**Hand-over after the visit to the music-school group**

The group rents instruments to beginners and sells them on later. It wants an entry-level A-style mandolin: an acoustic with a teardrop body, an arched top with f-holes and eight steel strings in four pairs, tuned G D A E. It would take 2,000 a year.

What they need:

- **Strings:** it must take their stock loop-end set of 0.28, 0.38, 0.66 and 1.02 mm. At pitch the eight pull 785 N together, and they stay on for years.
- **Feel:** pupils swap with their teachers' instruments, so the nominal scale must be 350 to 355 mm and the nut 27 to 29 mm wide.
- **Playing height:** no string more than 1.5 mm above the 12th fret on delivery. A teacher must be able to lower the strings there by 0.5 mm or raise them by 1 mm, by hand.
- **Upkeep:** the octave must be correctable after a change of string gauge. A bowed neck must be correctable without taking the instrument apart.
- **Tuning:** at least 15 turns of the button to one turn of the string post, and it must hold its setting.
- **Carrying:** at most 1.1 kg. It goes into their gig bag, 760 mm long and 280 mm wide inside, and it is played seated or on a strap.
- **Rooms:** heated classrooms and store rooms, 5 to 35 °C and 30 to 70 % humidity.
- **Cost:** at most EUR 240 ex works, strung and set up.

We would build it in our own instrument factory. We have a spray booth, CNC routers, lathes, presses, saws, hot bending forms, a laser cutter and gluing fixtures. Our regular suppliers cover timber, veneers, plastics, castings, stampings, plating, fasteners, strings and instrument hardware.

## Design

## What eight strings ask of a light box

The strings pull 785 N along the instrument for years, and the whole of it may weigh 1.1 kg. The pull reaches the body in three places: the tail, the bridge and the neck joint. The top must carry its share and still move.

I take a scale of 352.4 mm and a nut of 27.8 mm. The neck meets the body at the 15th fret. The body is 304 mm long and 252.5 mm wide, which leaves room in the 280 mm bag. The bag's length leaves room for a 171 mm head with four tuners in line on each side.

## Where the strings end

A bridge glued to the top could hold the strings itself. Its crest would stand 19 mm above the wood, so the pull would twist the top with 785 N × 19 mm = 15 N·m. The octave would also be fixed for good.

I anchor the strings on a tailpiece instead and let the bridge stand loose. The strings fall 10.2° behind the saddle and 5.3° in front of it. They press the bridge down with 785 × (sin 10.2° + sin 5.3°) = about 210 N, or 235 N with the saddle raised 3 mm. That pressure holds the bridge, and with slack strings it can be slid.

The tailpiece is one aluminium casting with eight hooks and a rounded bar. Zinc would cast as well, but it is about 2.4 times as dense, and the mass limit speaks against it. Three screws hold the casting to the tail block. The strings cross the bar about 7.5 mm above the rim and try to tip it. The lowest screw sees roughly 785 N × 7.5 mm × 27 / (2 × 12² + 27²) = 156 N.

## A top that is thick only where it is pressed

A pressed laminate top would be cheap, but it has one thickness. At 3 mm throughout it would have (3/5.8)³ = 14 % of the bending stiffness of a 5.8 mm crown. At 5.8 mm throughout it would be heavy and stiff at the edge.

So the top is spruce, carved on both faces. It is 5.8 mm thick at the crown, thins to 3 mm and returns to 3.5 mm at the rim. The arch rises to 16 mm. Two spruce tone bars, 6 mm wide, pass within about 1 mm of the bridge posts' centre lines and spread the load lengthwise. The back is maple, carved the same way, 5.2 mm at its crown.

## A rim that gathers the loads

The sides are 2.2 mm maple, 36 mm high. The top ends inside a plastic binding that stands on the sides, so mahogany linings, 5 × 8 mm, carry the top's edge between the blocks.

The tail block comes through between the sides as a tongue 32 mm wide. All the tailpiece screws and the strap pin therefore sit in one piece of wood, not across a joint.

## Holding the neck

At the joint the strings run about 37 mm above the middle of the heel: 785 N × 37 mm = 29 N·m. A bolted butt joint could carry that, but it adds bolts and inserts to buy and fit.

I choose a glued dovetail, 16 mm long, which flares 14° a side and narrows 7° a side toward the back. Clamped down, it wedges and draws the shoulders home. The price is accuracy: 0.1 mm on the flanks changes the seating depth by 0.1 / tan 7° = 0.8 mm. A cutter offset and a chisel must take that up.

## A neck that can be straightened

With its fingerboard the neck is about 21.5 mm thick at the first fret. Halving its bow by thickness alone would take about 1.26 times that, 27 mm, which is too much for a beginner's hand and still not adjustable.

An M5 steel rod near the back of the maple neck does the work. I estimate that the strings bow the neck 0.15 mm and that the rod removes 0.115 mm per kN, so it needs 1.3 kN. Under its washer that is 1,300 N / 100 mm² = 13 MPa on the maple. The nut sits in the head under a small cover with two screws. The rod is waxed so that glue cannot hold it.

## Height, octave and pitch

The bridge has a base, two M3 posts with thumbwheels, and a saddle that rests on the wheels. One turn moves the saddle 0.5 mm, and half of that reaches the 12th fret. The saddle goes 1.5 mm down and 3 mm up, and the strings still clear the tailpiece's plate at the top. Its crest is staggered: G and A lie further back, D and E further forward.

The tuners are bought, four on a plate at 23 mm centres, with 18-tooth wheels on single-start worms. One turn of a button winds in about π × 6 / 18 = 1 mm of string. The worm's thread climbs only atan(0.5 / 6) = 4.8°, so any friction above 0.08 holds the setting, and steel on brass gives more.

## What 2,000 a year and EUR 240 decide

Hand carving is out. The plates, neck, blocks, fingerboard and bridge are routed, so hollows must be smooth and pockets need rounded corners. The f-holes are wide enough throughout for a 5 mm cutter. Sides and linings are bent hot, in tangent arcs with radii far above their thickness. The binding is a plain ABS strip, bent warm.

The price aim also picks the materials that the player touches. The fingerboard, bridge, veneer and cover are rosewood, not ebony, and the string nut is acrylic, not bone.

The tailpiece is die-cast with 1 to 2° of draft, and one slide forms the hooks' lips. Thumbwheels and strap pin are turned, the rod's washer is cut from sheet, and its anchor is sawn from bar. Tuners, bushings, fret wire, dots, dowels, screws, bridge posts, rod nut, label and strings are bought.

## Putting it together

1. In a mould, glue the sides to both blocks, then add linings and dowels.
2. Glue the tone bars under the top, the top on the rim, then the binding.
3. Lay the rod with its anchor in the neck, close the slot with the filler strip and glue on the head veneer.
4. Clamp the dovetail home, then close the body with the labelled back.
5. Glue on cross-piece, extension support, fretted fingerboard and string nut.
6. Sand, stain and varnish; oil the fingerboard's face.
7. Fit rod washer and nut, cover, bushings, tuners, tailpiece and strap pin.
8. Stand the bridge on the top, string up and set relief, height and octave.

## Check against the brief

- **String set and 785 N for years:** the set fits; strength and creep are to be tested.
- **Scale and nut:** met, 352.4 mm (350 to 355) and 27.8 mm (27 to 29).
- **At most 1.5 mm at the 12th fret:** met with a straight neck, 1.33 mm on the outer G and 0.98 mm on the outer E. Relief adds to this and may take the G past 1.5 mm, so its wheel must be turned down at set-up. The teacher's range leaves 0.74 − 0.5 = 0.24 mm for that.
- **Height by hand:** met, 0.74 mm down (0.5 asked) and 1.5 mm up (1 asked) at the 12th fret. The strings must be slackened first.
- **Octave:** met; the bridge slides.
- **Neck bow:** adjustable from the head; the range is to be tested.
- **Tuning:** met, 18:1 against 15:1; holding is to be tested.
- **Mass:** met, about 0.95 kg of 1.1 kg.
- **Gig bag:** met, 689 mm over strap pin and head (760 inside), 252.5 mm wide (280 inside).
- **Strap:** the pin is only a pushed-in taper; its hold is to be tested. There is one pin, so the strap's other end must be tied round the head.
- **Climate:** to be tested from 5 to 35 °C and 30 to 70 % humidity, for cracks, open joints and shifts in string height.
- **EUR 240 at 2,000 a year:** not costed. Routed plates, rosewood, ABS, acrylic and bought tuners serve it, but machine time, labour and suppliers' prices must be added up before release.

Still open: the tailpiece stands up past the rim and also bears on the binding above the tail block, which may mark. That binding is trim and is not meant to carry the pull, yet the tipping presses hardest there, and ABS creeps. The flange's inside must be relieved above the rim, so that only the tail block and the ends of the sides beside it bear.

Weak spots I accept: the rod has no sleeve and relies on its wax. Fingerboard and veneer have no locating pins, so both need a gluing fixture.

design.py (build123d, millimetres) builds the pieces and their assembly, and ends with product, the parts list, where each made piece names the folder of its shop programs. Part 1 of 2:

FILE: design.py
"""A-style mandolin with a carved top.

The body's axes: X toward the treble side, Y from the tail up the neck, Z out of the top, with Z = 0 on the rim.
"""
import math
from functools import cache

from build123d import *


# Rim: three tangent arcs a side, as radius and angle
TAIL_R, TAIL_A = 115, 24
BOUT_R, BOUT_A = 134, 114.5
WAIST_R, WAIST_A = 190, 26.5
SIDE_T = 2.2
RIM_H = 36  # sides, linings and blocks are level, and the binding stands on the sides
LINING_T, LINING_H = 5, 8
TAIL_BLOCK_A, TAIL_BLOCK_T = 16, 15  # degrees of rim each side, and thickness
TONGUE_A = 8  # degrees each side: the tail block comes through between the sides and carries the tailpiece
NECK_BLOCK_A = 10  # degrees of rim
DOWEL_D, DOWEL_L, DOWEL_HOLE, DOWEL_IN, DOWELS = 4, 38.5, 4.1, 1.5, [(19, 12), (19, 278)]  # they locate top and back
GLUE = 0.05

# Neck joint: the dovetail narrows toward the back, so that its flanks wedge and draw the shoulders home
TENON_ROOT, TENON_L, TENON_FLARE, TENON_TAPER = 24, 16, 14, 7  # width at the top, length, and degrees a side
TENON_GAP, NOTCH_GAP, NOTCH_R = 0.5, 1.5, 3.3  # behind it in the block, and round it in the top

# Top and back
CROWN_Y, ARCH_W, ARCH_L, ARCH_TAPER = 142, 117, 134, 0.55  # the egg-shaped field that is arched
ARCH_H, EDGE_T, TEMPLATE_STEP = 16, 3.5, 8
TOP_T, BACK_T, THIN_T, THIN_AT = 5.8, 5.2, 3, 0.85  # at the crown, and thinnest near the edge
LAND_Y, LAND_A = (22.5, 268.5), 15  # inside, the plates stay flat over the blocks and ramp into the hollow
UPPER_EYE, UPPER_EYE_R = (64, 205.5), 7.2
LOWER_EYE, LOWER_EYE_R = (92, 109.5), 9.8
F_OUTER = [(65, 212.5), (71.5, 210), (77, 202), (80.5, 188), (83, 171.5), (86.5, 158), (84, 143), (83, 129), (85, 112)]
F_INNER = [(68.5, 204), (73, 194.5), (74.5, 183.5), (73.5, 169), (70.5, 153), (73.5, 143), (75, 129), (76.5, 116), (81, 105), (90, 100)]
BAR_W, BAR_L, BAR_AT, BAR_SPLAY, BAR_DROP = 6, 205, (29, 143), 6, 0.5  # tone bars
LABEL_W, LABEL_L, LABEL_T, LABEL_AT = 45, 70, 0.15, (-72, 155)

# Fingerboard
SCALE, FRETS, JOINT_FRET = 352.4, 23, 15
NUT_W, NUT_T, BOARD_TAPER = 27.8, 4, 0.027  # each edge spreads by the taper
NUT_BACK_R, NUT_END_R = 2, 1
BOARD_T, BOARD_R = 5, 305
BOARD_END = [(-15, -251.5), (-8.5, -253.2), (-1.5, -259), (4, -264.3), (12, -267), (18, -265.3)]
BASS_END, TREBLE_END = 251.7, 260.5
FRET_W, FRET_H, FRET_BEVEL = 1.8, 0.9, 35
SLOT_W, SLOT_Z, TANG_H = 0.6, 2.6, 1.5  # the 0.6 mm saw kerf that standard fret wire takes
DOT_D, DOT_HOLE, DOT_T, DOTS = 6.3, 6.4, 1.5, [(5, 0), (7, 0), (10, 0), (12, -11), (12, 11), (15, 0)]
SIDE_DOT_D, SIDE_DOT_HOLE, SIDE_DOT_L, SIDE_DOT_Z, SIDE_DOT_PAIR = 2, 2.1, 2, 2.2, 4

# Neck
NECK_A, HEAD_A, OVERSTAND = 5, 13, 14
CROSS_T, SUPPORT_L = 2, 25
SHOULDER = [(31, 4.5), (26, 10.3), (17, 15.5)]  # the slope from the fingerboard down to the body
# Sections: distance from the body, flare beyond the fingerboard, depth, fullness
NECK_ROWS = [(-12, 16.5, 196, 1), (-8, 15, 174, 1), (-4, 13.3, 152, 1), (0, 11.4, 130, 0.98), (4, 9.1, 107, 0.91), (8, 6.3, 85, 0.8),
             (12, 3.3, 66, 0.69), (16, 1.1, 51, 0.62), (21, 0.1, 39, 0.6), (28, 0, 29.5, 0.6), (38, 0, 23.3, 0.6), (52, 0, 20.2, 0.6),
             (72, 0, 19.1, 0.6), (98, 0, 18.4, 0.6), (126, 0, 17.7, 0.6), (152, 0, 17.1, 0.6), (174, 0, 16.7, 0.6), (190, 0, 16.9, 0.6),
             (202, 0, 18.2, 0.6), (211, 0.9, 20.4, 0.6), (219, 3.8, 23.5, 0.6), (227, 11, 27.7, 0.6), (234, 22, 32, 0.6)]
HEAD_T, VENEER_T, VOLUTE_AT, VOLUTE_R = 12.5, 1.5, 40, 60
HEAD_THROAT = [(14, 0), (14.1, 10), (15.3, 19.5), (19.5, 28.5), (26.5, 35.3), (33.5, 39)]
HEAD_SIDE = [(33.5, 39), (30.3, 52), (27.6, 66), (25.4, 87), (25.2, 109), (26.6, 131), (29, 155)]
HEAD_CREST = [(29, 155), (24.5, 162), (18, 167.8), (10, 170.8), (2.5, 170), (-6, 165.7), (-15.5, 159.3), (-23, 155.8), (-29, 155)]

# Truss rod, M5: it dips from its seat in the head, then runs 3 mm inside the back of the neck; it is waxed against the glue
ROD_D, ROD_THREAD, ROD_SLOT, ROD_SEAT, ROD_DEPTH = 5, 15, 5.2, 13, 8.8
ROD_OUT, ROD_LEAD, ROD_R, ROD_BEND, ROD_RUN, ROD_END = 8, 12, 200, 3.8, 177, 5  # from its tip to its end in the anchor
WASHER_W, WASHER_H, WASHER_T, WASHER_R, WASHER_HOLE = 13, 10, 2.28, 1.5, 5.3
ROD_NUT_D, ROD_NUT_L, ROD_NUT_THREAD = 7, 12, 8.5
ANCHOR_D, ANCHOR_L, ANCHOR_HOLE, ANCHOR_HOLE_L = 12, 14, 12.2, 22.5
POCKET_W, POCKET_L, POCKET_H, POCKET_R, KEY_W, KEY_L = 16.6, 11, 10.4, 1.7, 8, 36  # for the washer, and for nut and key
COVER_T, COVER_W, COVER_TIP_R, COVER_SCREWS = 1.5, 21, 4.5, (4.7, 48)

# Holes for countersunk wood screws of 2 and 3 mm
PILOT_D, CLEAR_D, SINK_D, COVER_PILOT_L, PLATE_PILOT_L = 1.4, 2.2, 4, 7, 10.2
TAIL_PILOT_D, TAIL_CLEAR_D, TAIL_SINK_D = 2.1, 3.3, 6

# Tuners: 6 mm posts at the standard 23 mm centres, in 8 mm holes
POST_X, POST_Y, POST_PITCH, POST_A = 17, 55, 23, 4.2
POST_D, POST_H, POST_EYE, POST_HOLE = 6, 12, 8, 8
BUSHING_D, BUSHING_H, BUSHING_L = 11, 1.3, 7
PLATE_W, PLATE_T, LUG_X = 19, 1.2, 5.6
MODULE, TEETH, WORM_D, WORM_Z, WHEEL_T, SHAFT_D = 0.5, 18, 6, -5, 3.4, 3.5  # gears
BUTTON_X, BUTTON_L, BUTTON_W, BUTTON_T = 25, 14, 17.5, 7
BUTTON_TURNS = [-40, -40, -40, 0, -25, -10, 40, 20]

# Bridge, with M3 posts
BRIDGE_Y, BRIDGE_L, BRIDGE_W, BRIDGE_POST_X = 153, 113, 8.2, 29
WING_TIP = 5  # the cove at each end
BASE_Z, WING_T, TIP_T, RELIEF_H, RELIEF_R = 22, 3.7, 2.2, 1.5, 50
STUD_D, STUD_L, STUD_IN, STUD_PILOT, SADDLE_HOLE = 3, 16, 5, 2.5, 3.4  # the posts cut their own threads in the base
THUMB_D, THUMB_T, THUMB_GAP = 11, 2.5, 1.5
SADDLE_W, SADDLE_END_D, CREST_W, FLANK_H = 7, 9, 1.3, 4
CRESTS = [-1.3, 0, -1.2, 1.6]  # each pair's crest, forward of the posts
CROWN_X = -7  # the saddle is highest on the bass side

# Tailpiece
TAIL_BAR_Z, TAIL_TILT, DRAFT = 7.5, 8, 2
TAIL_PLAN = [(18.2, -12), (22, 37), (4.6, 42.5)]
TAIL_PLATE_T, TAIL_ROOM, SKIRT_T, SKIRT_H, SKIRT_A = 2.2, 2.6, 2, 3.5, 9  # the strings clear the plate with the saddle 3 mm up
FLANGE_T, FLANGE_H, FLANGE_R = 4, 43, 27  # bears the strings and a forearm on the plate
WINDOW_X, WINDOW_Y, TAIL_CORNER_R, TAIL_EDGE_R, TAIL_BAR_R = (1, 16.6), 9, 1.5, 0.9, 2.5
HOOK_X, HOOK_PITCH, HOOK_D, HOOK_L, HOOK_ROOT_R, HOOK_Z = 3.7, 3.6, 2.8, 4.6, 0.5, (-7, -11)
LIP_D, LIP_L, LIP_A, LIP_R = 2, 2.4, TAIL_TILT + DRAFT, 0.3  # under each hook's tip, to keep a slack loop on
TAIL_SCREWS = [(-5.5, -12), (5.5, -12), (0, -27)]  # degrees round the tail, and height

# Strap pin: a 1:20 taper wedges it in the tail block, with its collar standing clear of the tailpiece
PIN_D, PIN_L, PIN_TAPER, PIN_TIGHT = 7.5, 20, 0.05, 0.06
PIN_Z, PIN_STAND, PIN_CLEAR_D = -16.5, 2, 8
PIN_HEAD = [(0, 10.5), (3.8, 10.5), (5, 9.3), (5, 8), (3, 6), (3, 3.5), (5, 1.5)]

# Strings: a medium loop-end set, G to E
GAUGES, STRING_PULL = [1.02, 0.66, 0.38, 0.28], 785  # mm, and N for all eight
NUT_PAIRS, SADDLE_PAIRS = (7.1, 2.5), (12.3, 3.7)  # from pair to pair, and within a pair
NUT_LIFTS, SADDLE_LIFT = [0.2, 0.19, 0.17, 0.16], 2.3  # above the tops of the frets

LOW = (Align.CENTER, Align.CENTER, Align.MIN)
HIGH = (Align.CENTER, Align.CENTER, Align.MAX)


def tan(degrees):
    return math.tan(math.radians(degrees))


def mirrored(half):
    """The corners of an outline that is symmetric about Y."""
    return [*half, *[(-x, y) for x, y, *_ in reversed(half)]]


def fret(n):
    """Distance from the nut."""
    return SCALE * (1 - 2 ** (-n / 12))


def board_half(s):
    return NUT_W / 2 + BOARD_TAPER * s


def board_z(x):
    return BOARD_T - BOARD_R + math.sqrt(BOARD_R**2 - x**2)


def pin_r(depth):
    """Radius of the strap pin, so far under its collar."""
    return (PIN_D - PIN_TAPER * depth) / 2


def tenon_half(z, depth):
    """Half the dovetail's width at a height, so far behind the shoulders."""
    return TENON_ROOT / 2 + (z - EDGE_T) * tan(TENON_TAPER) + depth * tan(TENON_FLARE) / math.cos(math.radians(TENON_TAPER))


def rim_arcs(inset, skip=0, stop=0):
    """The treble half of the rim, less skip degrees at the tail and stop degrees at the neck."""
    return [(TAIL_R - inset, TAIL_A - skip), (BOUT_R - inset, BOUT_A), (WAIST_R + inset, stop - WAIST_A)]


def rim_line(inset, skip=0, stop=0):
    at = Vector(0, TAIL_R) + Vector(0, inset - TAIL_R).rotate(Axis.Z, skip)
    way = Vector(1, 0).rotate(Axis.Z, skip)
    with BuildLine() as line:
        for radius, angle in rim_arcs(inset, skip, stop):
            arc = JernArc(at, way, radius, angle)
            at, way = arc @ 1, arc % 1
    return line.wire()


def round_tail(angle, z):
    """A place on the tailpiece's flange, with Z pointing outward."""
    return Pos(0, TAIL_R, z) * Rot(Z=angle) * Pos(0, -TAIL_R - FLANGE_T) * Rot(X=90)


JOINT_X, JOINT_Y, _ = rim_line(0) @ 1
NECK = Pos(0, JOINT_Y - CROSS_T, OVERSTAND) * Rot(X=-NECK_A) * Pos(0, fret(JOINT_FRET))  # under the fingerboard, at the nut
HEAD = Pos(0, NUT_T) * Rot(X=-HEAD_A)  # on the neck: under the veneer, behind the nut
ROD = Pos(0, ROD_SEAT, -ROD_DEPTH) * Rot(X=NECK_A)  # on the neck: at the washer's seat, Y along the truss rod
ANCHOR = Pos(0, -ROD_LEAD, ROD_R) * Rot(X=-ROD_BEND) * Pos(0, -ROD_RUN, -ROD_R)  # on the rod
TAIL = Pos(0, 0, TAIL_BAR_Z) * Rot(X=TAIL_TILT)  # on the bar that the strings bend over
FLIP = Pos(0, 0, -RIM_H) * Rot(Y=180)  # from the top to the back
SADDLE_Z = BASE_Z + THUMB_GAP + THUMB_T
THUMB_LIFT = STUD_L - STUD_IN - THUMB_GAP  # until a thumbwheel leaves its post
CREST_Z = OVERSTAND + (JOINT_Y - CROSS_T - BRIDGE_Y) * tan(NECK_A) + BOARD_T + FRET_H + SADDLE_LIFT
WORM_Y = (WORM_D + MODULE * TEETH) / 2
TAIL_SCREW_AT = [round_tail(*screw) for screw in TAIL_SCREWS]
NUT_H = BOARD_T + FRET_H + NUT_LIFTS[0] + 0.3
SKIRT = Pos(0, 0, -SKIRT_H) * Rot(X=SKIRT_A)  # on the tailpiece: the lower edges of its skirts
ANCHOR_HOLE_AT = ROD * ANCHOR * Pos(0, 0, ANCHOR_HOLE_L - ANCHOR_L / 2)
PIN_AT = round_tail(0, PIN_Z)
PIN_SEAT = PIN_AT * Pos(0, 0, PIN_STAND)
PIN_SHANK = [(0, -PIN_L), (pin_r(PIN_L) - 0.5, -PIN_L), (pin_r(PIN_L - 1), 1 - PIN_L), (pin_r(0), 0), (PIN_HEAD[-1][0], 0)]
DOT_AT = [Pos(x, -(fret(n) + fret(n - 1)) / 2, board_z(x)) for n, x in DOTS]
SIDE_DOTS = [(fret(n) + fret(n - 1)) / 2 + (math.copysign(SIDE_DOT_PAIR / 2, x) if x else 0) for n, x in DOTS]
SIDE_DOT_AT = [Pos(-board_half(s), -s, SIDE_DOT_Z) * Rot(Y=-90) for s in SIDE_DOTS]
COVER_SCREW_AT = [Pos(0, y, VENEER_T + COVER_T) for y in COVER_SCREWS]
TUNER_AT = {side: Pos(side * POST_X, POST_Y, -HEAD_T) * Rot(Z=side * POST_A) for side in (-1, 1)}  # on the head's back
POST_AT = [TUNER_AT[side] * Pos(0, k * POST_PITCH) for side in (-1, 1) for k in range(4)]
PLATE_SCREWS = [(0, (k - 0.5) * POST_PITCH + 3.5) for k in range(5)]
PLATE_SCREW_AT = [TUNER_AT[side] * Pos(x, y, -PLATE_T) * Rot(Y=180) for side in (-1, 1) for x, y in PLATE_SCREWS]


def string_x(k, pairs):
    return (k // 2 - 1.5) * pairs[0] + (k % 2 - 0.5) * pairs[1]


def sag(x):
    """How far the saddle's crest lies under its crown."""
    return BOARD_T - board_z(x - CROWN_X)


def over_nut(k):
    """The middle of string k where it leaves the nut."""
    x = string_x(k, NUT_PAIRS)
    return Vector(x, 0, board_z(x) + FRET_H + NUT_LIFTS[k // 2] + GAUGES[k // 2] / 2)


def over_saddle(k):
    x = string_x(k, SADDLE_PAIRS)
    return Vector(x, CRESTS[k // 2], CREST_Z - SADDLE_Z - sag(x) + GAUGES[k // 2] / 2)


def notch_under(string, k):
    """The root of the 90 degree notch in which string k lies."""
    return string - Vector(0, 0, GAUGES[k // 2] / math.sqrt(2))


def hook_at(k):
    n = int(abs(k - 3.5))
    x, z = math.copysign(HOOK_X + n * HOOK_PITCH, k - 3.5), HOOK_Z[n % 2]
    return Vector(x, TAIL_R - math.sqrt((TAIL_R + FLANGE_T) ** 2 - x**2) + z * tan(TAIL_TILT), z)


# Body

def rim_band(outer, inner, skip=0, stop=0):
    a, b = rim_line(outer, skip, stop), rim_line(inner, skip, stop)
    with BuildSketch() as band:
        with BuildLine():
            add([a, b])
            Line(a @ 0, b @ 0)
            Line(a @ 1, b @ 1)
        make_face()
    return band.sketch


def body_plan(inset):
    rim = rim_line(inset)
    with BuildSketch() as plan:
        with BuildLine():
            add(rim)
            end, way = rim @ 1, rim % 1
            Polyline(end, *([end + way * ((JOINT_Y - end.Y) / way.Y)] if inset else []), (0, JOINT_Y), rim @ 0)
        make_face()
        mirror(about=Plane.YZ)
    return plan.sketch


def dovetail(length):
    with BuildPart() as tenon:
        for z in (-RIM_H, EDGE_T):
            with BuildSketch(Pos(0, JOINT_Y, z)):
                Polygon(*mirrored([(tenon_half(z, depth), -depth) for depth in (length, -1)]), align=None)
        loft(ruled=True)
    return tenon.part


def ring(x, y):
    """0 at the crown of the arch, 1 at its foot."""
    t = (y - CROWN_Y) / ARCH_L
    return math.hypot(x * (1 + ARCH_TAPER * max(t, 0) ** 2) / ARCH_W, t)


def arch_z(x, y, crown_t=0):
    """Height of a plate's outside; with its thickness at the crown, of its inside."""
    r = min(ring(x, y), 1.15)
    z = EDGE_T + (ARCH_H - EDGE_T) * math.cos(math.pi / 2 * min(r, 1) ** 1.3) ** 2
    if not crown_t:
        return z
    if r < THIN_AT:
        return z - THIN_T - (crown_t - THIN_T) * (1 - (r / THIN_AT) ** 2) ** 2
    return z - THIN_T - (EDGE_T - THIN_T) * ((r - THIN_AT) / (1 - THIN_AT)) ** 2


@cache
def under_arch(crown_t=0):
    """All that lies under the arch: a loft through its cross templates."""
    across = range(-136, 137, TEMPLATE_STEP)
    with BuildPart() as arch:
        for y in range(-8, 336, TEMPLATE_STEP):
            with BuildSketch(Plane.XZ.offset(-y)):
                with BuildLine():
                    curve = add(Edge.make_spline([Vector(x, arch_z(x, y, crown_t)) for x in across], parameters=list(across))).edge()
                    Polyline(curve @ 1, (across[-1], -10), (across[0], -10), curve @ 0)
                make_face()
        loft()
    return arch.part


def carved_plate(plan, crown_t):
    with BuildPart() as hollow:
        add(under_arch(crown_t))
        for y, slope in zip(LAND_Y, (LAND_A, -LAND_A)):
            split(bisect_by=Plane(Pos(0, y) * Rot(X=slope)), keep=Keep.BOTTOM)
    with BuildPart() as plate:
        extrude(plan, ARCH_H + 1, dir=(0, 0, 1))
        add(under_arch(), mode=Mode.INTERSECT)
        add(hollow, mode=Mode.SUBTRACT)
    return plate.part


def dowel_places(side=1):
    """The back is turned over, so it has them on its other side."""
    return [(side * x, y, 0) for x, y in DOWELS]


def f_holes():
    with BuildSketch() as holes:
        with BuildLine():
            Spline(F_OUTER[:6])
            Spline(F_OUTER[5:])
            Line(F_OUTER[-1], F_INNER[-1])
            Spline(F_INNER[4:])
            Spline(F_INNER[:5])
            Line(F_INNER[0], F_OUTER[0])
        make_face()
        for eye, radius in ((UPPER_EYE, UPPER_EYE_R), (LOWER_EYE, LOWER_EYE_R)):
            with Locations(eye):
                Circle(radius)
        mirror(about=Plane.YZ)
    return holes.sketch


def top_plan():
    with BuildSketch() as plan:
        add(body_plan(SIDE_T))
        with Locations((0, JOINT_Y)):  # lets the dovetail through, under the extension support
            RectangleRounded(2 * (tenon_half(EDGE_T, TENON_L) + NOTCH_GAP), 2 * (TENON_L + NOTCH_GAP), NOTCH_R, mode=Mode.SUBTRACT)
    return plan.sketch


def make_top():
    with BuildPart() as top:
        add(carved_plate(top_plan(), TOP_T))
        extrude(f_holes(), ARCH_H, both=True, mode=Mode.SUBTRACT)
        with Locations(*dowel_places()):
            Hole(DOWEL_HOLE / 2, DOWEL_IN)
    return top.part


def back_plan():
    """The body's outline, with the button that covers the heel."""
    with BuildSketch() as plan:
        add(body_plan(0))
        add(Pos(0, 0, RIM_H) * carved_neck().faces().sort_by(Axis.Z).filter_by(Plane.XY)[0])
        with Locations((0, JOINT_Y)):  # blends it into the rim
            Trapezoid(2 * JOINT_X, 4, 50, align=(Align.CENTER, Align.MIN))
    return plan.sketch


def make_back():
    with BuildPart() as back:
        add(carved_plate(back_plan(), BACK_T))
        with Locations(*dowel_places(-1)):
            Hole(DOWEL_HOLE / 2, DOWEL_IN)
    return back.part


def make_side(side):
    with BuildPart() as strip:
        extrude(rim_band(0, SIDE_T, TONGUE_A), RIM_H, dir=(0, 0, -1))
        if side < 0:
            mirror(about=Plane.YZ, mode=Mode.REPLACE)
    return strip.part


def make_lining():
    with BuildPart() as lining:
        extrude(rim_band(SIDE_T, SIDE_T + LINING_T, TAIL_BLOCK_A, NECK_BLOCK_A), LINING_H, dir=(0, 0, -1))
    return lining.part


def make_binding():
    with BuildPart() as binding:
        with BuildSketch():
            add(rim_band(0, SIDE_T))
            mirror(about=Plane.YZ)
        extrude(amount=EDGE_T, dir=(0, 0, 1))
    return binding.part


def make_tail_block():
    with BuildPart() as block:
        for angle, radius in ((TAIL_BLOCK_A, TAIL_R - SIDE_T), (TONGUE_A, TAIL_R)):
            with BuildSketch(Pos(0, TAIL_R)):
                Triangle(b=2 * TAIL_R, c=2 * TAIL_R, A=2 * angle, align=(Align.CENTER, Align.MAX))
                Circle(radius, mode=Mode.INTERSECT)
                Circle(TAIL_R - SIDE_T - TAIL_BLOCK_T, mode=Mode.SUBTRACT)
            extrude(amount=-RIM_H)
        with Locations(*TAIL_SCREW_AT):
            Hole(TAIL_PILOT_D / 2, 25)
        with Locations(PIN_SEAT):
            Cone(pin_r(25) - PIN_TIGHT / 2, pin_r(0) - PIN_TIGHT / 2, 25, align=HIGH, mode=Mode.SUBTRACT)
        with Locations(DOWELS[0]):
            Hole(DOWEL_HOLE / 2)
    return block.part


def neck_block_plan():
    outer, inner = (rim_line(inset, stop=NECK_BLOCK_A) @ 1 for inset in (SIDE_T - 1, SIDE_T + LINING_T + 1))
    with BuildSketch() as plan:
        Polygon(*mirrored([inner, outer, (outer.X, JOINT_Y)]), align=None)
        add(body_plan(SIDE_T), mode=Mode.INTERSECT)
    return plan.sketch


def make_neck_block():
    with BuildPart() as block:
        extrude(neck_block_plan(), RIM_H, dir=(0, 0, -1))
        add(dovetail(TENON_L + TENON_GAP), mode=Mode.SUBTRACT)
        with Locations(DOWELS[1]):
            Hole(DOWEL_HOLE / 2)
    return block.part


def bar_at(side):
    return Pos(side * BAR_AT[0], BAR_AT[1], -BAR_DROP) * Rot(Z=side * BAR_SPLAY)


def make_tone_bar(side):
    with BuildPart() as bar:
        Box(BAR_W, BAR_L, ARCH_H, align=LOW)
        add(bar_at(side).inverse() * under_arch(TOP_T), mode=Mode.INTERSECT)
    return bar.part

def make_label():
    with BuildPart() as label:
        with Locations((-LABEL_AT[0], LABEL_AT[1])):
            Box(LABEL_W, LABEL_L, ARCH_H, align=LOW)
        add(under_arch(BACK_T), mode=Mode.INTERSECT)
        add(Pos(0, 0, -LABEL_T) * under_arch(BACK_T), mode=Mode.SUBTRACT)
    return label.part


# Neck

def face_z(y):
    """Height of the face that the fingerboard is glued on."""
    return OVERSTAND - (y - JOINT_Y + CROSS_T) * tan(NECK_A)


def neck_section(along, flare, depth, fullness):
    y = JOINT_Y + along
    w, z = board_half(NECK.position.Y - y) + flare, face_z(y) + 0.2  # planed off afterwards
    with BuildSketch(Plane.XZ.offset(-y)) as section:
        with BuildLine():
            for x in (-w, w):
                Bezier((x, z), (x, z - fullness * depth), (fullness * x, z - depth), (0, z - depth))
            Line((-w, z), (w, z))
        make_face()
    return section.sketch


def head_plan():
    with BuildSketch() as plan:
        with BuildLine():
            for side in (-1, 1):
                Spline([(side * x, y) for x, y in HEAD_THROAT])
                Spline([(side * x, y) for x, y in HEAD_SIDE])
            Spline(HEAD_CREST)
            Line(HEAD_THROAT[0], (-HEAD_THROAT[0][0], 0))
        make_face()
    return plan.sketch


def shoulder_section():
    with BuildSketch(Plane.XZ) as section:
        with BuildLine():
            ThreePointArc(SHOULDER)
            Polyline(SHOULDER[2], (0, SHOULDER[2][1] + 2), (0, -90), (SHOULDER[0][0] + 9, -90), (SHOULDER[0][0] + 9, SHOULDER[0][1]), SHOULDER[0])
        make_face()
        mirror(about=Plane.YZ)
    return section.sketch


@cache
def carved_neck():
    """Heel, shaft and head, without tenon, slot and holes."""
    with BuildPart() as neck:
        loft([neck_section(*row) for row in NECK_ROWS])
        for face in (Plane.XZ.offset(-JOINT_Y), Plane(NECK)):
            split(bisect_by=face, keep=Keep.BOTTOM)
        with Locations((0, JOINT_Y + NECK_ROWS[-1][0], 0)):
            Box(100, 170, 160, align=(Align.CENTER, Align.MIN, Align.CENTER))
        with Locations((0, JOINT_Y, -RIM_H)):  # heel cap
            Box(100, 80, 200, align=HIGH, mode=Mode.SUBTRACT)
        with Locations(NECK * HEAD):  # head's face
            Box(120, 500, 200, align=LOW, mode=Mode.SUBTRACT)
        with BuildSketch(NECK * HEAD * Plane.YZ.location):  # head's back, running out in a volute
            with Locations((VOLUTE_AT, -HEAD_T)):
                Rectangle(300, 3 * VOLUTE_R, align=(Align.MIN, Align.MAX))
                Circle(VOLUTE_R, align=(Align.CENTER, Align.MAX))
        extrude(amount=60, both=True, mode=Mode.SUBTRACT)
        with BuildSketch(NECK * HEAD):
            Rectangle(120, 250, align=(Align.CENTER, Align.MIN))
            add(head_plan(), mode=Mode.SUBTRACT)
        extrude(amount=40, both=True, mode=Mode.SUBTRACT)
        extrude(shoulder_section(), 700, dir=(0, 1, 0), mode=Mode.INTERSECT)
    return neck.part


def rod_line(rise=0, out=0, end=0):
    """Seen from the side, from the seat to the anchor: so far above the rod's axis, and so much longer at each end."""
    with BuildLine() as line:
        lead = Line((out, rise), (-ROD_LEAD, rise))
        bend = JernArc(lead @ 1, lead % 1, ROD_R - rise, -ROD_BEND)
        Line(bend @ 1, bend @ 1 + (bend % 1) * (ROD_RUN + end))
    return line.wire()


def over_rod(rise, width, end=0):
    """A strip on edge that follows the rod."""
    line, up = rod_line(rise, end=end), Vector(0, 40)
    with BuildPart() as strip:
        with BuildSketch(Plane.YZ):
            with BuildLine():
                add(line)
                Polyline(line @ 0, line @ 0 + up, line @ 1 + up, line @ 1)
            make_face()
        extrude(amount=width / 2, both=True)
    return strip.part


def rod_room():
    """The truss rod's slot, the pocket for its washer, and the way for nut and key."""
    with BuildPart() as room:
        add(over_rod(-ROD_SLOT / 2, ROD_SLOT))
        for width, length, height in ((POCKET_W, POCKET_L, POCKET_H), (KEY_W, KEY_L, KEY_W)):
            with BuildSketch(Plane.XY.offset(-height / 2)):
                RectangleRounded(width, length, POCKET_R, align=(Align.CENTER, Align.MIN))
            extrude(amount=20)
    return room.part


def tenoned_neck():
    with BuildPart() as neck:
        add([NECK.inverse() * carved_neck(), NECK.inverse() * dovetail(TENON_L)])
    return neck.part


def make_neck():
    with BuildPart() as neck:
        add(tenoned_neck())
        add(ROD * rod_room(), mode=Mode.SUBTRACT)
        with Locations(ANCHOR_HOLE_AT):
            Hole(ANCHOR_HOLE / 2, ANCHOR_HOLE_L)
        with Locations(*[HEAD * post for post in POST_AT]):
            Hole(POST_HOLE / 2, HEAD_T + 1)
        with Locations(*[HEAD * screw for screw in PLATE_SCREW_AT]):
            Hole(PILOT_D / 2, PLATE_PILOT_L)
        with Locations(HEAD * COVER_SCREW_AT[1]):
            Hole(PILOT_D / 2, COVER_PILOT_L)
    return neck.part


def make_filler():
    with BuildPart() as filler:
        add(ROD * over_rod(ROD_SLOT / 2, ROD_SLOT - GLUE, -ANCHOR_HOLE / 2 - 1))
        for face in (Plane.XY, Plane(HEAD)):
            split(bisect_by=face, keep=Keep.BOTTOM)
        with Locations(HEAD * COVER_SCREW_AT[0]):
            Hole(PILOT_D / 2, 10)
    return filler.part


def make_rod():
    with BuildPart() as rod:
        with BuildSketch(Plane.XZ.offset(-ROD_OUT)):
            Circle(ROD_D / 2)
        sweep(path=Plane.YZ * rod_line(0, ROD_OUT, ROD_END))
    return rod.part


def make_washer():
    with BuildPart() as washer:
        with BuildSketch():
            RectangleRounded(WASHER_W, WASHER_H, WASHER_R)
        extrude(amount=WASHER_T)
        Hole(WASHER_HOLE / 2)
    return washer.part


def make_anchor():
    with BuildPart() as anchor:
        Cylinder(ANCHOR_D / 2, ANCHOR_L)
        Cylinder(ROD_D / 2, ANCHOR_D + 2, rotation=(90, 0, 0), mode=Mode.SUBTRACT)
    return anchor.part


def make_rod_nut():
    with BuildPart() as nut:
        Cylinder(ROD_NUT_D / 2, ROD_NUT_L, align=LOW)
        Cylinder(ROD_D / 2, ROD_NUT_THREAD, align=LOW, mode=Mode.SUBTRACT)
        with BuildSketch(Plane.XY.offset(ROD_NUT_L)):
            RegularPolygon(4 / 2, 6, major_radius=False)
        extrude(amount=ROD_NUT_THREAD - ROD_NUT_L, mode=Mode.SUBTRACT)
    return nut.part


def make_veneer():
    with BuildPart() as veneer:
        with BuildSketch():
            add(head_plan())
            with Locations(*[(post.position.X, post.position.Y) for post in POST_AT]):
                Circle(POST_HOLE / 2, mode=Mode.SUBTRACT)
            with Locations((0, ROD_SEAT - NUT_T - 0.5)):  # the way to the truss rod's nut
                for width, length in ((POCKET_W, POCKET_L + 1.5), (KEY_W, KEY_L)):
                    RectangleRounded(width, length, POCKET_R, align=(Align.CENTER, Align.MIN), mode=Mode.SUBTRACT)
        extrude(amount=VENEER_T)
        with Locations(*COVER_SCREW_AT):
            Hole(PILOT_D / 2)
    return veneer.part


def make_cover():
    with BuildPart() as cover:
        with BuildSketch():
            with BuildLine():
                tip = CenterArc((0, COVER_SCREWS[1]), COVER_TIP_R, 20, 140)
                for x, end in ((COVER_W / 2, tip @ 0), (-COVER_W / 2, tip @ 1)):
                    SagittaArc((x, 0.5), end, -math.copysign(2, x))
                Line((-COVER_W / 2, 0.5), (COVER_W / 2, 0.5))
            make_face()
        extrude(amount=COVER_T)
        with Locations(*[(0, y, COVER_T) for y in COVER_SCREWS]):
            CounterSinkHole(CLEAR_D / 2, SINK_D / 2, counter_sink_angle=90)
    return cover.part


def make_cross_piece():
    with BuildPart() as cross:
        with Locations((0, 0, EDGE_T)):
            Box(2 * JOINT_X, CROSS_T, face_z(JOINT_Y) - EDGE_T, align=LOW)
        extrude(shoulder_section(), CROSS_T, both=True, mode=Mode.INTERSECT)
    return cross.part


def make_support():
    y = JOINT_Y - CROSS_T
    with BuildPart() as support:
        with BuildSketch(Pos(0, y, EDGE_T)):
            with BuildLine():
                for x in (-JOINT_X, JOINT_X):
                    Bezier((x, 0), (x, -0.3 * SUPPORT_L), (0.45 * x, -SUPPORT_L), (0, -SUPPORT_L))
                Line((-JOINT_X, 0), (JOINT_X, 0))
            make_face()
        extrude(amount=OVERSTAND)
        split(bisect_by=Plane(NECK), keep=Keep.BOTTOM)
        extrude(shoulder_section(), JOINT_Y, dir=(0, 1, 0), mode=Mode.INTERSECT)
    return support.part


@cache
def board_plan():
    bass, treble = (-board_half(BASS_END), -BASS_END), (board_half(TREBLE_END), -TREBLE_END)
    with BuildSketch() as plan:
        with BuildLine():
            Polyline(bass, (-NUT_W / 2, 0), (NUT_W / 2, 0), treble)
            Spline(bass, *BOARD_END, treble)
        make_face()
    return plan.sketch


def make_fingerboard():
    with BuildPart() as board:
        extrude(board_plan(), BOARD_T + 1, dir=(0, 0, 1))
        with Locations((0, 0, BOARD_T - BOARD_R)):
            Cylinder(BOARD_R, 2 * SCALE, rotation=(90, 0, 0), mode=Mode.INTERSECT)
        with Locations(*[(0, -fret(n + 1), SLOT_Z) for n in range(FRETS)]):
            Box(2 * NUT_W, SLOT_W, BOARD_T, align=LOW, mode=Mode.SUBTRACT)
        with Locations(*DOT_AT):
            Hole(DOT_HOLE / 2, DOT_T)
        with Locations(*SIDE_DOT_AT):
            Hole(SIDE_DOT_HOLE / 2, SIDE_DOT_L)
    return board.part


def make_fret(n):
    with BuildPart() as wire:
        with BuildSketch(Plane.YZ.shift_origin((0, -fret(n), BOARD_T))):
            Circle(FRET_W / 2)
            split(bisect_by=Plane.XZ, keep=Keep.BOTTOM)
            Rectangle(SLOT_W + 0.04, TANG_H, align=(Align.CENTER, Align.MAX))
        centre = Axis((0, 0, BOARD_T - BOARD_R), (0, 1, 0))
        add(revolve(axis=centre, revolution_arc=10, mode=Mode.PRIVATE).rotate(centre, -5))
        extrude(board_plan(), 2 * BOARD_T, dir=(0, 0, 1), mode=Mode.INTERSECT)
        ends = wire.part.bounding_box()
        for side, x in ((-1, ends.min.X), (1, ends.max.X)):  # bevelled for the hand
            with Locations(Pos(x, -fret(n), board_z(x)) * Rot(Y=-side * FRET_BEVEL) * Pos(side, 0)):
                Box(2, 4, 4, mode=Mode.SUBTRACT)
    return wire.part


def notch(root, fall):
    """A string's notch along Y, falling by so many degrees toward +Y."""
    with BuildPart() as vee:
        with Locations(Pos(root) * Rot(X=-fall) * Pos(0, 0, 1.5) * Rot(Y=45)):
            Box(1.5 * math.sqrt(2), 10, 1.5 * math.sqrt(2))
    return vee.part


def make_nut():
    with BuildPart() as nut:
        Box(NUT_W, NUT_T, NUT_H, align=(Align.CENTER, Align.MIN, Align.MIN))
        fillet(nut.edges().filter_by(Axis.X).group_by(Axis.Z)[-1].sort_by(Axis.Y)[-1], NUT_BACK_R)
        with BuildSketch(Plane.XZ):
            RectangleRounded(NUT_W, 2 * NUT_H, NUT_END_R)
        extrude(amount=-NUT_T, mode=Mode.INTERSECT)
        add([notch(notch_under(over_nut(k), k), HEAD_A / 2) for k in range(8)], mode=Mode.SUBTRACT)
    return nut.part


# Bridge

def make_bridge_base():
    end, flat = BRIDGE_L / 2, BRIDGE_POST_X + THUMB_D / 2 + 1
    tip, ridge = ((x, arch_z(x, BRIDGE_Y) + thickness) for x, thickness in ((end, TIP_T), (end - WING_TIP, WING_T)))
    with BuildPart() as base:
        with BuildSketch(Plane.XZ):
            with BuildLine():
                Polyline((flat, BASE_Z), (0, BASE_Z), (0, 0), (end, 0), tip)
                SagittaArc(tip, ridge, 0.6)
                SagittaArc(ridge, (flat, BASE_Z), 1.5)
            make_face()
            mirror(about=Plane.YZ)
            with Locations((0, ARCH_H + RELIEF_H - RELIEF_R)):  # relief between the feet
                Circle(RELIEF_R, mode=Mode.SUBTRACT)
        extrude(amount=BRIDGE_W / 2, both=True)
        add(Pos(0, -BRIDGE_Y) * under_arch(), mode=Mode.SUBTRACT)
        with Locations((-BRIDGE_POST_X, 0, BASE_Z), (BRIDGE_POST_X, 0, BASE_Z)):
            Hole(STUD_PILOT / 2, STUD_IN)
    return base.part


def make_thumbwheel():
    with BuildPart() as wheel:
        Cylinder(THUMB_D / 2, THUMB_T, align=LOW)
        chamfer(wheel.edges().filter_by(GeomType.CIRCLE), 0.3)
        Hole(STUD_D / 2)
    return wheel.part


def make_saddle():
    height = CREST_Z - SADDLE_Z + 0.2
    crest = [(string_x(k, SADDLE_PAIRS) + (k % 2 - 0.5) * 6, CRESTS[k // 2]) for k in range(8)]
    with BuildPart() as saddle:
        for x, y in [(-BRIDGE_POST_X, 0), *crest, (BRIDGE_POST_X, 0)]:
            with BuildSketch(Plane.YZ.offset(x)):
                w, top = SADDLE_W / 2, height + 0.2 - sag(x)
                Polygon((-w, 0), (w, 0), (w, height - FLANK_H), (y + CREST_W / 2, top), (y - CREST_W / 2, top), (-w, height - FLANK_H), align=None)
        loft(ruled=True)
        with GridLocations(2 * BRIDGE_POST_X, 0, 2, 1):
            Cylinder(SADDLE_END_D / 2, height, align=LOW)
            Hole(SADDLE_HOLE / 2)
        with Locations((CROWN_X, 0, height - BOARD_R)):
            Cylinder(BOARD_R, 20, rotation=(90, 0, 0), mode=Mode.INTERSECT)
        add([notch(notch_under(over_saddle(k), k), 0) for k in range(8)], mode=Mode.SUBTRACT)
    return saddle.part


# Tailpiece: Y runs along the strings; its die opens across the flange, and a slide forms the undersides and lips of the hooks

def tail_form(wall, height, radius):
    """A round of the body's tail, grown by wall, closed at height and rounded there."""
    with BuildPart() as form:
        with Locations(TAIL.inverse() * Pos(0, TAIL_R)):
            Cylinder(TAIL_R + wall, 200, rotation=(0, 0, 90))
        split(bisect_by=Plane(Pos(0, 0, height) * Rot(X=DRAFT)), keep=Keep.BOTTOM)
        fillet(form.faces().sort_by(Axis.Z)[-1].edges(), radius)
    return form.part


def tail_room():
    """All that lies inside the flange, under the plate and below the skirts."""
    rear, front = Vector(TAIL_PLAN[0]) - (SKIRT_T, 0), Vector(TAIL_PLAN[1]) - (SKIRT_T, 0)
    form = tail_form(0, TAIL_ROOM, 3.5)
    with BuildPart() as room:
        with BuildSketch():
            Polygon(*mirrored([rear, 2 * front - rear]), align=None)
        extrude(amount=60, both=True)
        add(form, mode=Mode.INTERSECT)
        fillet(room.faces().filter_by(Plane(Rot(X=DRAFT))).edges().sort_by(SortBy.LENGTH)[-2:], TAIL_EDGE_R)
        add(split(form, Plane(SKIRT), Keep.BOTTOM, mode=Mode.PRIVATE))
    return room.part


def tail_windows():
    """The strings go in through them, over a rounded bar."""
    x0, x1 = WINDOW_X
    with BuildPart() as windows:
        with BuildSketch(Pos((x0 + x1) / 2, WINDOW_Y, -TAIL_BAR_R - 1) * Rot(X=DRAFT)):
            Trapezoid(x1 - x0 + 2 * 80 * tan(1), 80, 89, align=(Align.CENTER, Align.MAX))
        extrude(amount=12)
        mirror(about=Plane.YZ)
        add(tail_form(FLANGE_T + 0.1, 0, TAIL_BAR_R), mode=Mode.SUBTRACT)
    return windows.part


def string_hook():
    """Along -Y from inside the flange, with its lip turned down."""
    with BuildPart() as hook:
        with Locations(Rot(X=90) * Pos(0, 0, -1)):
            Cone(HOOK_D / 2, HOOK_D / 2 - (HOOK_L + 1) * tan(DRAFT), HOOK_L + 1, align=LOW)
        with Locations(Pos(0, LIP_D / 2 + 2 * LIP_R - HOOK_L) * Rot(X=-LIP_A)):
            Cone(LIP_D / 2 - LIP_L * tan(DRAFT), LIP_D / 2, LIP_L, align=HIGH)
        ends = hook.faces().filter_by(GeomType.PLANE)
        fillet([ends.sort_by(axis)[0].edge() for axis in (Axis.Y, Axis.Z)], LIP_R)
    return hook.part


def tail_casting():
    with BuildPart() as tail:
        add(tail_form(FLANGE_T, TAIL_ROOM + TAIL_PLATE_T, 6))
        with BuildSketch() as plan:
            Polygon(*mirrored(TAIL_PLAN), align=None)
            fillet(plan.vertices().sort_by(Axis.Y)[2:], TAIL_CORNER_R)
        extrude(amount=60, both=True, mode=Mode.INTERSECT)
        fillet(tail.faces().filter_by(GeomType.PLANE).sort_by(Axis.Z)[-1].edges().filter_by(GeomType.LINE), TAIL_EDGE_R)
        with BuildSketch(Plane.XZ.shift_origin((0, 0, FLANGE_R - FLANGE_H)).offset(-50)):
            Circle(FLANGE_R)
            Rectangle(2 * FLANGE_R, FLANGE_H, align=(Align.CENTER, Align.MIN))
        extrude(amount=70, taper=DRAFT / 2, mode=Mode.INTERSECT)
        gate = Pos(0, TAIL_PLAN[-1][1], TAIL_ROOM + TAIL_PLATE_T + 0.7) * Rot(X=-LIP_A)  # the tip is square to the die, where the gate is trimmed
        split(bisect_by=Plane(gate * Rot(X=-90)), keep=Keep.BOTTOM)
        add(tail_room(), mode=Mode.SUBTRACT)
        add(tail_windows(), mode=Mode.SUBTRACT)
        with Locations(*[hook_at(k) for k in range(8)]):
            add(string_hook())
        fillet(tail.edges(Select.NEW), HOOK_ROOT_R)
    return tail.part


def make_tailpiece():
    with BuildPart() as tail:
        add(tail_casting())
        with Locations(*[TAIL.inverse() * screw for screw in TAIL_SCREW_AT]):
            CounterSinkHole(TAIL_CLEAR_D / 2, TAIL_SINK_D / 2, 5, 90)
        with Locations(TAIL.inverse() * PIN_AT):
            Hole(PIN_CLEAR_D / 2, 5)
    return tail.part


def make_strap_pin():
    with BuildPart() as pin:
        with BuildSketch(Plane.XZ):
            Polygon(*PIN_SHANK, *PIN_HEAD[::-1], align=None)
        revolve()
    return pin.part

# Bought parts

def make_tuner_plate():
    with BuildPart() as plate:
        with BuildSketch(Pos(0, 1.5 * POST_PITCH + 3.5)):
            RectangleRounded(PLATE_W, 4 * POST_PITCH + 9, 6)
        extrude(amount=-PLATE_T)
        with BuildSketch(Plane.YZ.offset(LUG_X), Plane.YZ.offset(-LUG_X - PLATE_T)):
            with Locations(*[(k * POST_PITCH + WORM_Y, WORM_Z) for k in range(4)]):
                Circle(3.2)
                Rectangle(6.4, -WORM_Z, align=(Align.CENTER, Align.MIN))
                Circle((SHAFT_D + 0.1) / 2, mode=Mode.SUBTRACT)
        extrude(amount=PLATE_T)
        with Locations(*[(0, k * POST_PITCH) for k in range(4)]):
            Hole((POST_D - 0.9) / 2)
        with Locations(*[Pos(x, y, -PLATE_T) * Rot(Y=180) for x, y in PLATE_SCREWS]):
            CounterSinkHole(CLEAR_D / 2, SINK_D / 2, 2, 90)
    return plate.part


def make_worm():
    """Along Z, with its button toward +Z; left-handed, so that turning anticlockwise raises the pitch."""
    pitch, root, tip = math.pi * MODULE, WORM_D / 2 - 1.25 * MODULE, WORM_D / 2 + MODULE
    with BuildPart() as worm:
        with BuildSketch(Plane.XY.offset(-2.5 * pitch)):  # an offset disc that twists once a pitch
            with Locations(((tip - root) / 2, 0)):
                Circle((tip + root) / 2)
        add(Solid.extrude_linear_with_rotation(worm.pending_faces.pop(), (0, 0, 0), (0, 0, 5 * pitch), -5 * 360))
        Cylinder(root - 0.1, 2 * LUG_X - 0.1)
        with Locations((0, 0, -LUG_X - 2)):
            Cylinder(SHAFT_D / 2, BUTTON_X + LUG_X + 2, align=LOW)
    return worm.part


def make_button():
    with BuildPart() as button:
        with BuildSketch(Plane.XZ.shift_origin((0, 0, BUTTON_X))):
            RectangleRounded(BUTTON_W, BUTTON_L, 6.6)
        extrude(amount=BUTTON_T / 2, both=True)
        fillet(button.faces().filter_by(Plane.XZ).edges(), 3)
        Cylinder(SHAFT_D / 2, BUTTON_X, align=LOW, mode=Mode.SUBTRACT)
    return button.part


def make_worm_wheel():
    r = MODULE * TEETH / 2
    with BuildPart() as wheel:
        with BuildSketch(Plane.XY.offset(WORM_Z - WHEEL_T / 2)):
            Circle(r - 1.25 * MODULE)
            with PolarLocations(r - 1.5 * MODULE, TEETH, start_angle=90):
                Trapezoid(0.6, 2.3 * MODULE, 80, rotation=-90, align=(Align.CENTER, Align.MIN))
            Rectangle(3.5, 3.5, mode=Mode.SUBTRACT)
        extrude(amount=WHEEL_T)
    return wheel.part


def make_post():
    """With the square that carries the wheel, and the screw that holds it on."""
    r, top, eye = POST_D / 2, HEAD_T + POST_H, HEAD_T + POST_EYE
    with BuildPart() as post:
        with BuildSketch(Plane.XZ):
            with Locations((0, 0.05)):
                Rectangle(r, top, align=(Align.MIN, Align.MIN))
            with Locations((r + 2.4, eye)):
                Circle(3.2, mode=Mode.SUBTRACT)
            Rectangle(r - 0.5, -2 * WORM_Z - WHEEL_T, align=(Align.MIN, Align.CENTER))
            with Locations((0, WORM_Z - WHEEL_T / 2)):
                Rectangle(r, 1.4, align=(Align.MIN, Align.MAX))
        revolve()
        fillet(post.edges().filter_by(GeomType.CIRCLE).sort_by(Axis.Z)[-1], 0.8)
        fillet(post.edges().filter_by(GeomType.CIRCLE).sort_by(Axis.Z)[0], 1)
        with Locations((0, 0, WORM_Z)):
            Box(3.5, 3.5, WHEEL_T)
        with Locations((0, 0, eye)):
            Cylinder(0.8, 2 * POST_D, rotation=(90, 0, 0), mode=Mode.SUBTRACT)
    return post.part


def make_bushing():
    with BuildPart() as bushing:
        Cylinder(BUSHING_D / 2, BUSHING_H, align=LOW)
        fillet(bushing.edges().sort_by(Axis.Z)[-1], 1)
        Cylinder(POST_HOLE / 2 + 0.04, BUSHING_L, align=HIGH)
        Hole(POST_D / 2 + 0.05)
    return bushing.part


def make_wood_screw(d, length):
    with BuildPart() as screw:
        with BuildSketch(Plane.XZ):
            Polygon((0, 0), (0, -length), (0.05 * d, -length), (d / 2, 1.2 * d - length), (d / 2, -d / 2), (d, 0), align=None)
        revolve()
        for turn in (0, 90):
            Box(d, d / 5, d / 3, rotation=(0, 0, turn), align=HIGH, mode=Mode.SUBTRACT)
    return screw.part


def make_round(d, length):
    with BuildPart() as piece:
        Cylinder(d / 2, length, align=HIGH)
    return piece.part


def string_corners(k):
    """(body, place): from its loop over bar, saddle and nut, twice round its post and through the eye."""
    r, hook = GAUGES[k // 2] / 2, hook_at(k)
    side, n = (-1, k) if k < 4 else (1, 11 - k)
    eye = NECK * HEAD * POST_AT[n] * Pos(0, 0, HEAD_T + POST_EYE)
    bar = TAIL * Pos(hook.X, hook.Y - (hook.Z + TAIL_BAR_R) * tan(TAIL_TILT) + TAIL_BAR_R, -TAIL_BAR_R)
    loop = [TAIL * Pos(hook) * Rot(Y=turn) * Pos(0, -1.2, (HOOK_D / 2 + r) * 1.16) for turn in range(30, 360, 60)]
    over_bar = [bar * Rot(X=turn) * Pos(0, 0, (TAIL_BAR_R + r) * 1.08) for turn in (80, 45, 10)]
    nut = [NECK * Pos(over_nut(k)) * Rot(X=-HEAD_A / 2) * Pos(0, y) for y in (0, NUT_T - 1)]
    coil = [eye * Rot(Z=-side * 45 * turn) * Pos(-side * (POST_D / 2 - 0.4 + r), 0, 0.1 * turn - 1.8) for turn in range(19)]
    return [*[("frame", place) for place in loop + over_bar], ("saddle", Pos(0, BRIDGE_Y, SADDLE_Z) * Pos(over_saddle(k))),
            *[("frame", place) for place in nut + coil[:2]], *[(f"post {n + 1}", place) for place in [*coil[2:], eye * Pos(0, -POST_D / 2 - 1)]]]


def string_path(k):
    """Body, point and direction, so that the string runs straight between its corners."""
    corners, path = [(body, (POSE * place).position) for body, place in string_corners(k)], []
    for (first, a), (second, b) in zip(corners, corners[1:]):
        way = (b - a).normalized()
        path += [[first, a + way * 0.4, way], [second, b - way * 0.4, way]] if (b - a).length > 5 else [[first, (a + b) / 2, way]]
    return path


LEAN = 25
POSE = Pos(0, 0, -(Rot(X=90 - LEAN) * PIN_SEAT * Pos(0, -PIN_HEAD[1][0], PIN_HEAD[1][1])).position.Z) * Rot(X=90 - LEAN)
WORM_AT = [POSE * NECK * HEAD * post * Pos(0, WORM_Y, WORM_Z) * Rot(Y=90 if k > 3 else -90) * Rot(Z=-90) for k, post in enumerate(POST_AT)]
STUD_AT = [POSE * Pos(x, BRIDGE_Y, BASE_Z) for x in (-BRIDGE_POST_X, BRIDGE_POST_X)]

if __name__ == "__main__":
    neck, head, slot = POSE * NECK, POSE * NECK * HEAD, POSE * NECK * ROD
    rod, anchor, dowel = slot * Rot(X=-90), slot * ANCHOR, make_round(DOWEL_D, DOWEL_L)
    lining, plate, worm, button = make_lining(), make_tuner_plate(), make_worm(), make_button()
    wheel, post, bushing, thumbwheel = make_worm_wheel(), make_post(), make_bushing(), make_thumbwheel()
    dot, side_dot, stud = make_round(DOT_D, DOT_T), make_round(SIDE_DOT_D, SIDE_DOT_L), make_round(STUD_D, STUD_L)
    tail_screw, plate_screw, cover_screw = make_wood_screw(3, 20), make_wood_screw(2, 10), make_wood_screw(2, 6)
    linings = [turn * Pos(0, 0, z) for turn in (Pos(), FLIP) for z in (0, LINING_H - RIM_H)]
    assembly = Compound(children=[
        POSE * make_top(),  # Top-1
        POSE * FLIP * make_back(),  # Back-1
        POSE * make_side(-1),  # Bass side-1
        POSE * make_side(1),  # Treble side-1
        *[POSE * place * lining for place in linings],  # Lining
        POSE * make_neck_block(),  # Neck block-1
        POSE * make_tail_block(),  # Tail block-1
        *[POSE * Pos(x, y, (DOWEL_L - RIM_H) / 2) * dowel for x, y in DOWELS],  # Dowel
        POSE * bar_at(-1) * make_tone_bar(-1),  # Bass bar-1
        POSE * bar_at(1) * make_tone_bar(1),  # Treble bar-1
        POSE * make_binding(),  # Binding-1
        POSE * FLIP * make_label(),  # Label-1
        neck * make_neck(),  # Neck-1
        neck * make_filler(),  # Filler strip-1
        slot * make_rod(),  # Truss rod-1
        anchor * make_anchor(),  # Rod anchor-1
        rod * make_washer(),  # Rod washer-1
        rod * Pos(0, 0, WASHER_T) * make_rod_nut(),  # Rod nut-1
        head * make_veneer(),  # Head veneer-1
        head * Pos(0, 0, VENEER_T) * make_cover(),  # Rod cover-1
        *[head * place * cover_screw for place in COVER_SCREW_AT],  # Cover screw
        POSE * Pos(0, JOINT_Y - CROSS_T / 2) * make_cross_piece(),  # Cross-piece-1
        POSE * make_support(),  # Extension support-1
        neck * make_fingerboard(),  # Fingerboard-1
        neck * make_nut(),  # String nut-1
        *[neck * place * dot for place in DOT_AT],  # Face dot
        *[neck * place * side_dot for place in SIDE_DOT_AT],  # Side dot
        neck * make_fret(1),  # Fret 1-1
        neck * make_fret(2),  # Fret 2-1
        neck * make_fret(3),  # Fret 3-1
        neck * make_fret(4),  # Fret 4-1
        neck * make_fret(5),  # Fret 5-1
        neck * make_fret(6),  # Fret 6-1
        neck * make_fret(7),  # Fret 7-1
        neck * make_fret(8),  # Fret 8-1
        neck * make_fret(9),  # Fret 9-1
        neck * make_fret(10),  # Fret 10-1
        neck * make_fret(11),  # Fret 11-1
        neck * make_fret(12),  # Fret 12-1
        neck * make_fret(13),  # Fret 13-1
        neck * make_fret(14),  # Fret 14-1
        neck * make_fret(15),  # Fret 15-1
        neck * make_fret(16),  # Fret 16-1
        neck * make_fret(17),  # Fret 17-1
        neck * make_fret(18),  # Fret 18-1
        neck * make_fret(19),  # Fret 19-1
        neck * make_fret(20),  # Fret 20-1
        neck * make_fret(21),  # Fret 21-1
        neck * make_fret(22),  # Fret 22-1
        neck * make_fret(23),  # Fret 23-1
        POSE * Pos(0, BRIDGE_Y) * make_bridge_base(),  # Bridge base-1
        *[place * Pos(0, 0, STUD_L - STUD_IN) * stud for place in STUD_AT],  # Bridge post
        *[place * Pos(0, 0, THUMB_GAP) * thumbwheel for place in STUD_AT],  # Thumbwheel
        POSE * Pos(0, BRIDGE_Y, SADDLE_Z) * make_saddle(),  # Saddle-1
        POSE * TAIL * make_tailpiece(),  # Tailpiece-1
        *[POSE * place * tail_screw for place in TAIL_SCREW_AT],  # Tailpiece screw
        POSE * PIN_SEAT * make_strap_pin(),  # Strap pin-1
        *[head * place * plate for place in TUNER_AT.values()],  # Tuner plate
        *[head * place * plate_screw for place in PLATE_SCREW_AT],  # Tuner screw
        *[place * worm for place in WORM_AT],  # Worm
        *[place * Rot(Z=turn) * button for place, turn in zip(WORM_AT, BUTTON_TURNS)],  # Button
        *[head * place * wheel for place in POST_AT],  # Worm wheel
        *[head * place * post for place in POST_AT],  # String post
        *[head * place * Pos(0, 0, HEAD_T + VENEER_T) * bushing for place in POST_AT],  # Bushing
    ])

    def way(place, direction=(0, 0, 1)):
        return (place * Pos(direction)).position - place.position

    def copies(name, count):
        return [f"{name}-{n + 1}" for n in range(count)]

    def made(folder, material, finish):
        return {"folder": folder, "material": material, "finish": finish}

    def put(names, place, direction=(0, 0, 1), travel=40):
        return {"put": names if isinstance(names, list) else [names], "from": way(place, direction), "travel": travel}

    def tuner(finish, material):
        return {"bought": "mandolin tuners, four on a plate, 18:1", "finish": finish, "material": material}

    def tuner_set(n):
        parts = [f"{name}-{4 * n + k + 1}" for name in ("Worm", "Button", "Worm wheel", "String post") for k in range(4)]
        return [f"Tuner plate-{n + 1}", *parts]

    stain, ebony, ivory, down = "#3f1f12 maple", "#1e1815 rosewood", "#efe3c2 plastic", (0, 0, -1)
    frets = [f"Fret {n + 1}-1" for n in range(FRETS)]
    glued = {
        "Bass side-1": ["Tail block-1", "Neck block-1", "Lining-3", "Lining-4", "Back-1"],
        "Treble side-1": ["Tail block-1", "Neck block-1", "Lining-1", "Lining-2", "Back-1"],
        "Top-1": ["Tail block-1", "Neck block-1", "Lining-1", "Lining-4", "Bass bar-1", "Treble bar-1", "Binding-1", "Extension support-1"],
        "Binding-1": ["Bass side-1", "Treble side-1", "Tail block-1"],
        "Dowel-1": ["Tail block-1"],
        "Dowel-2": ["Neck block-1"],
        "Back-1": ["Tail block-1", "Neck block-1", "Lining-2", "Lining-3", "Label-1", "Neck-1"],
        "Neck-1": ["Neck block-1", "Filler strip-1", "Head veneer-1", "Fingerboard-1", "String nut-1", "Cross-piece-1", "Extension support-1"],
        "Fingerboard-1": ["Extension support-1", *copies("Face dot", len(DOTS)), *copies("Side dot", len(DOTS))],
    }
    pressed = {"Fingerboard-1": frets, "Neck-1": copies("Bushing", 8), "Tail block-1": ["Strap pin-1"]}
    thread = {"male": True, "d": ROD_D, "pitch": 0.8}
    product = {
        "name": "A-style mandolin",
        "yearly": 2000,
        "pieces": {
            "Top": made("top", "spruce", "#642d14 spruce"),
            "Back": made("back", "maple", stain),
            "Bass side": made("bass_side", "maple", stain),
            "Treble side": made("treble_side", "maple", stain),
            "Lining": made("lining", "mahogany", "mahogany"),
            "Neck block": made("neck_block", "mahogany", "mahogany"),
            "Tail block": made("tail_block", "mahogany", "#3f1f12 mahogany"),
            "Bass bar": made("bass_bar", "spruce", "spruce"),
            "Treble bar": made("treble_bar", "spruce", "spruce"),
            "Binding": made("binding", "ABS", ivory),
            "Neck": made("neck", "maple", stain),
            "Filler strip": made("filler", "maple", "maple"),
            "Truss rod": {**made("rod", "structural steel S355", "zinc steel"), "threads": [
                {**thread, "from": [0, ROD_OUT, 0], "to": [0, ROD_OUT - ROD_THREAD, 0]},
                {**thread, "from": (ANCHOR * Pos(0, -ROD_END)).position, "to": (ANCHOR * Pos(0, ROD_THREAD - ROD_END)).position}]},
            "Rod washer": made("washer", "mild steel S235", "zinc steel"),
            "Rod anchor": {**made("anchor", "free-cutting steel 11SMnPb30", "zinc steel"), "threads": [
                {**thread, "male": False, "from": [0, -ANCHOR_D / 2, 0], "to": [0, ANCHOR_D / 2, 0]}]},

            "Head veneer": made("veneer", "rosewood", ebony),
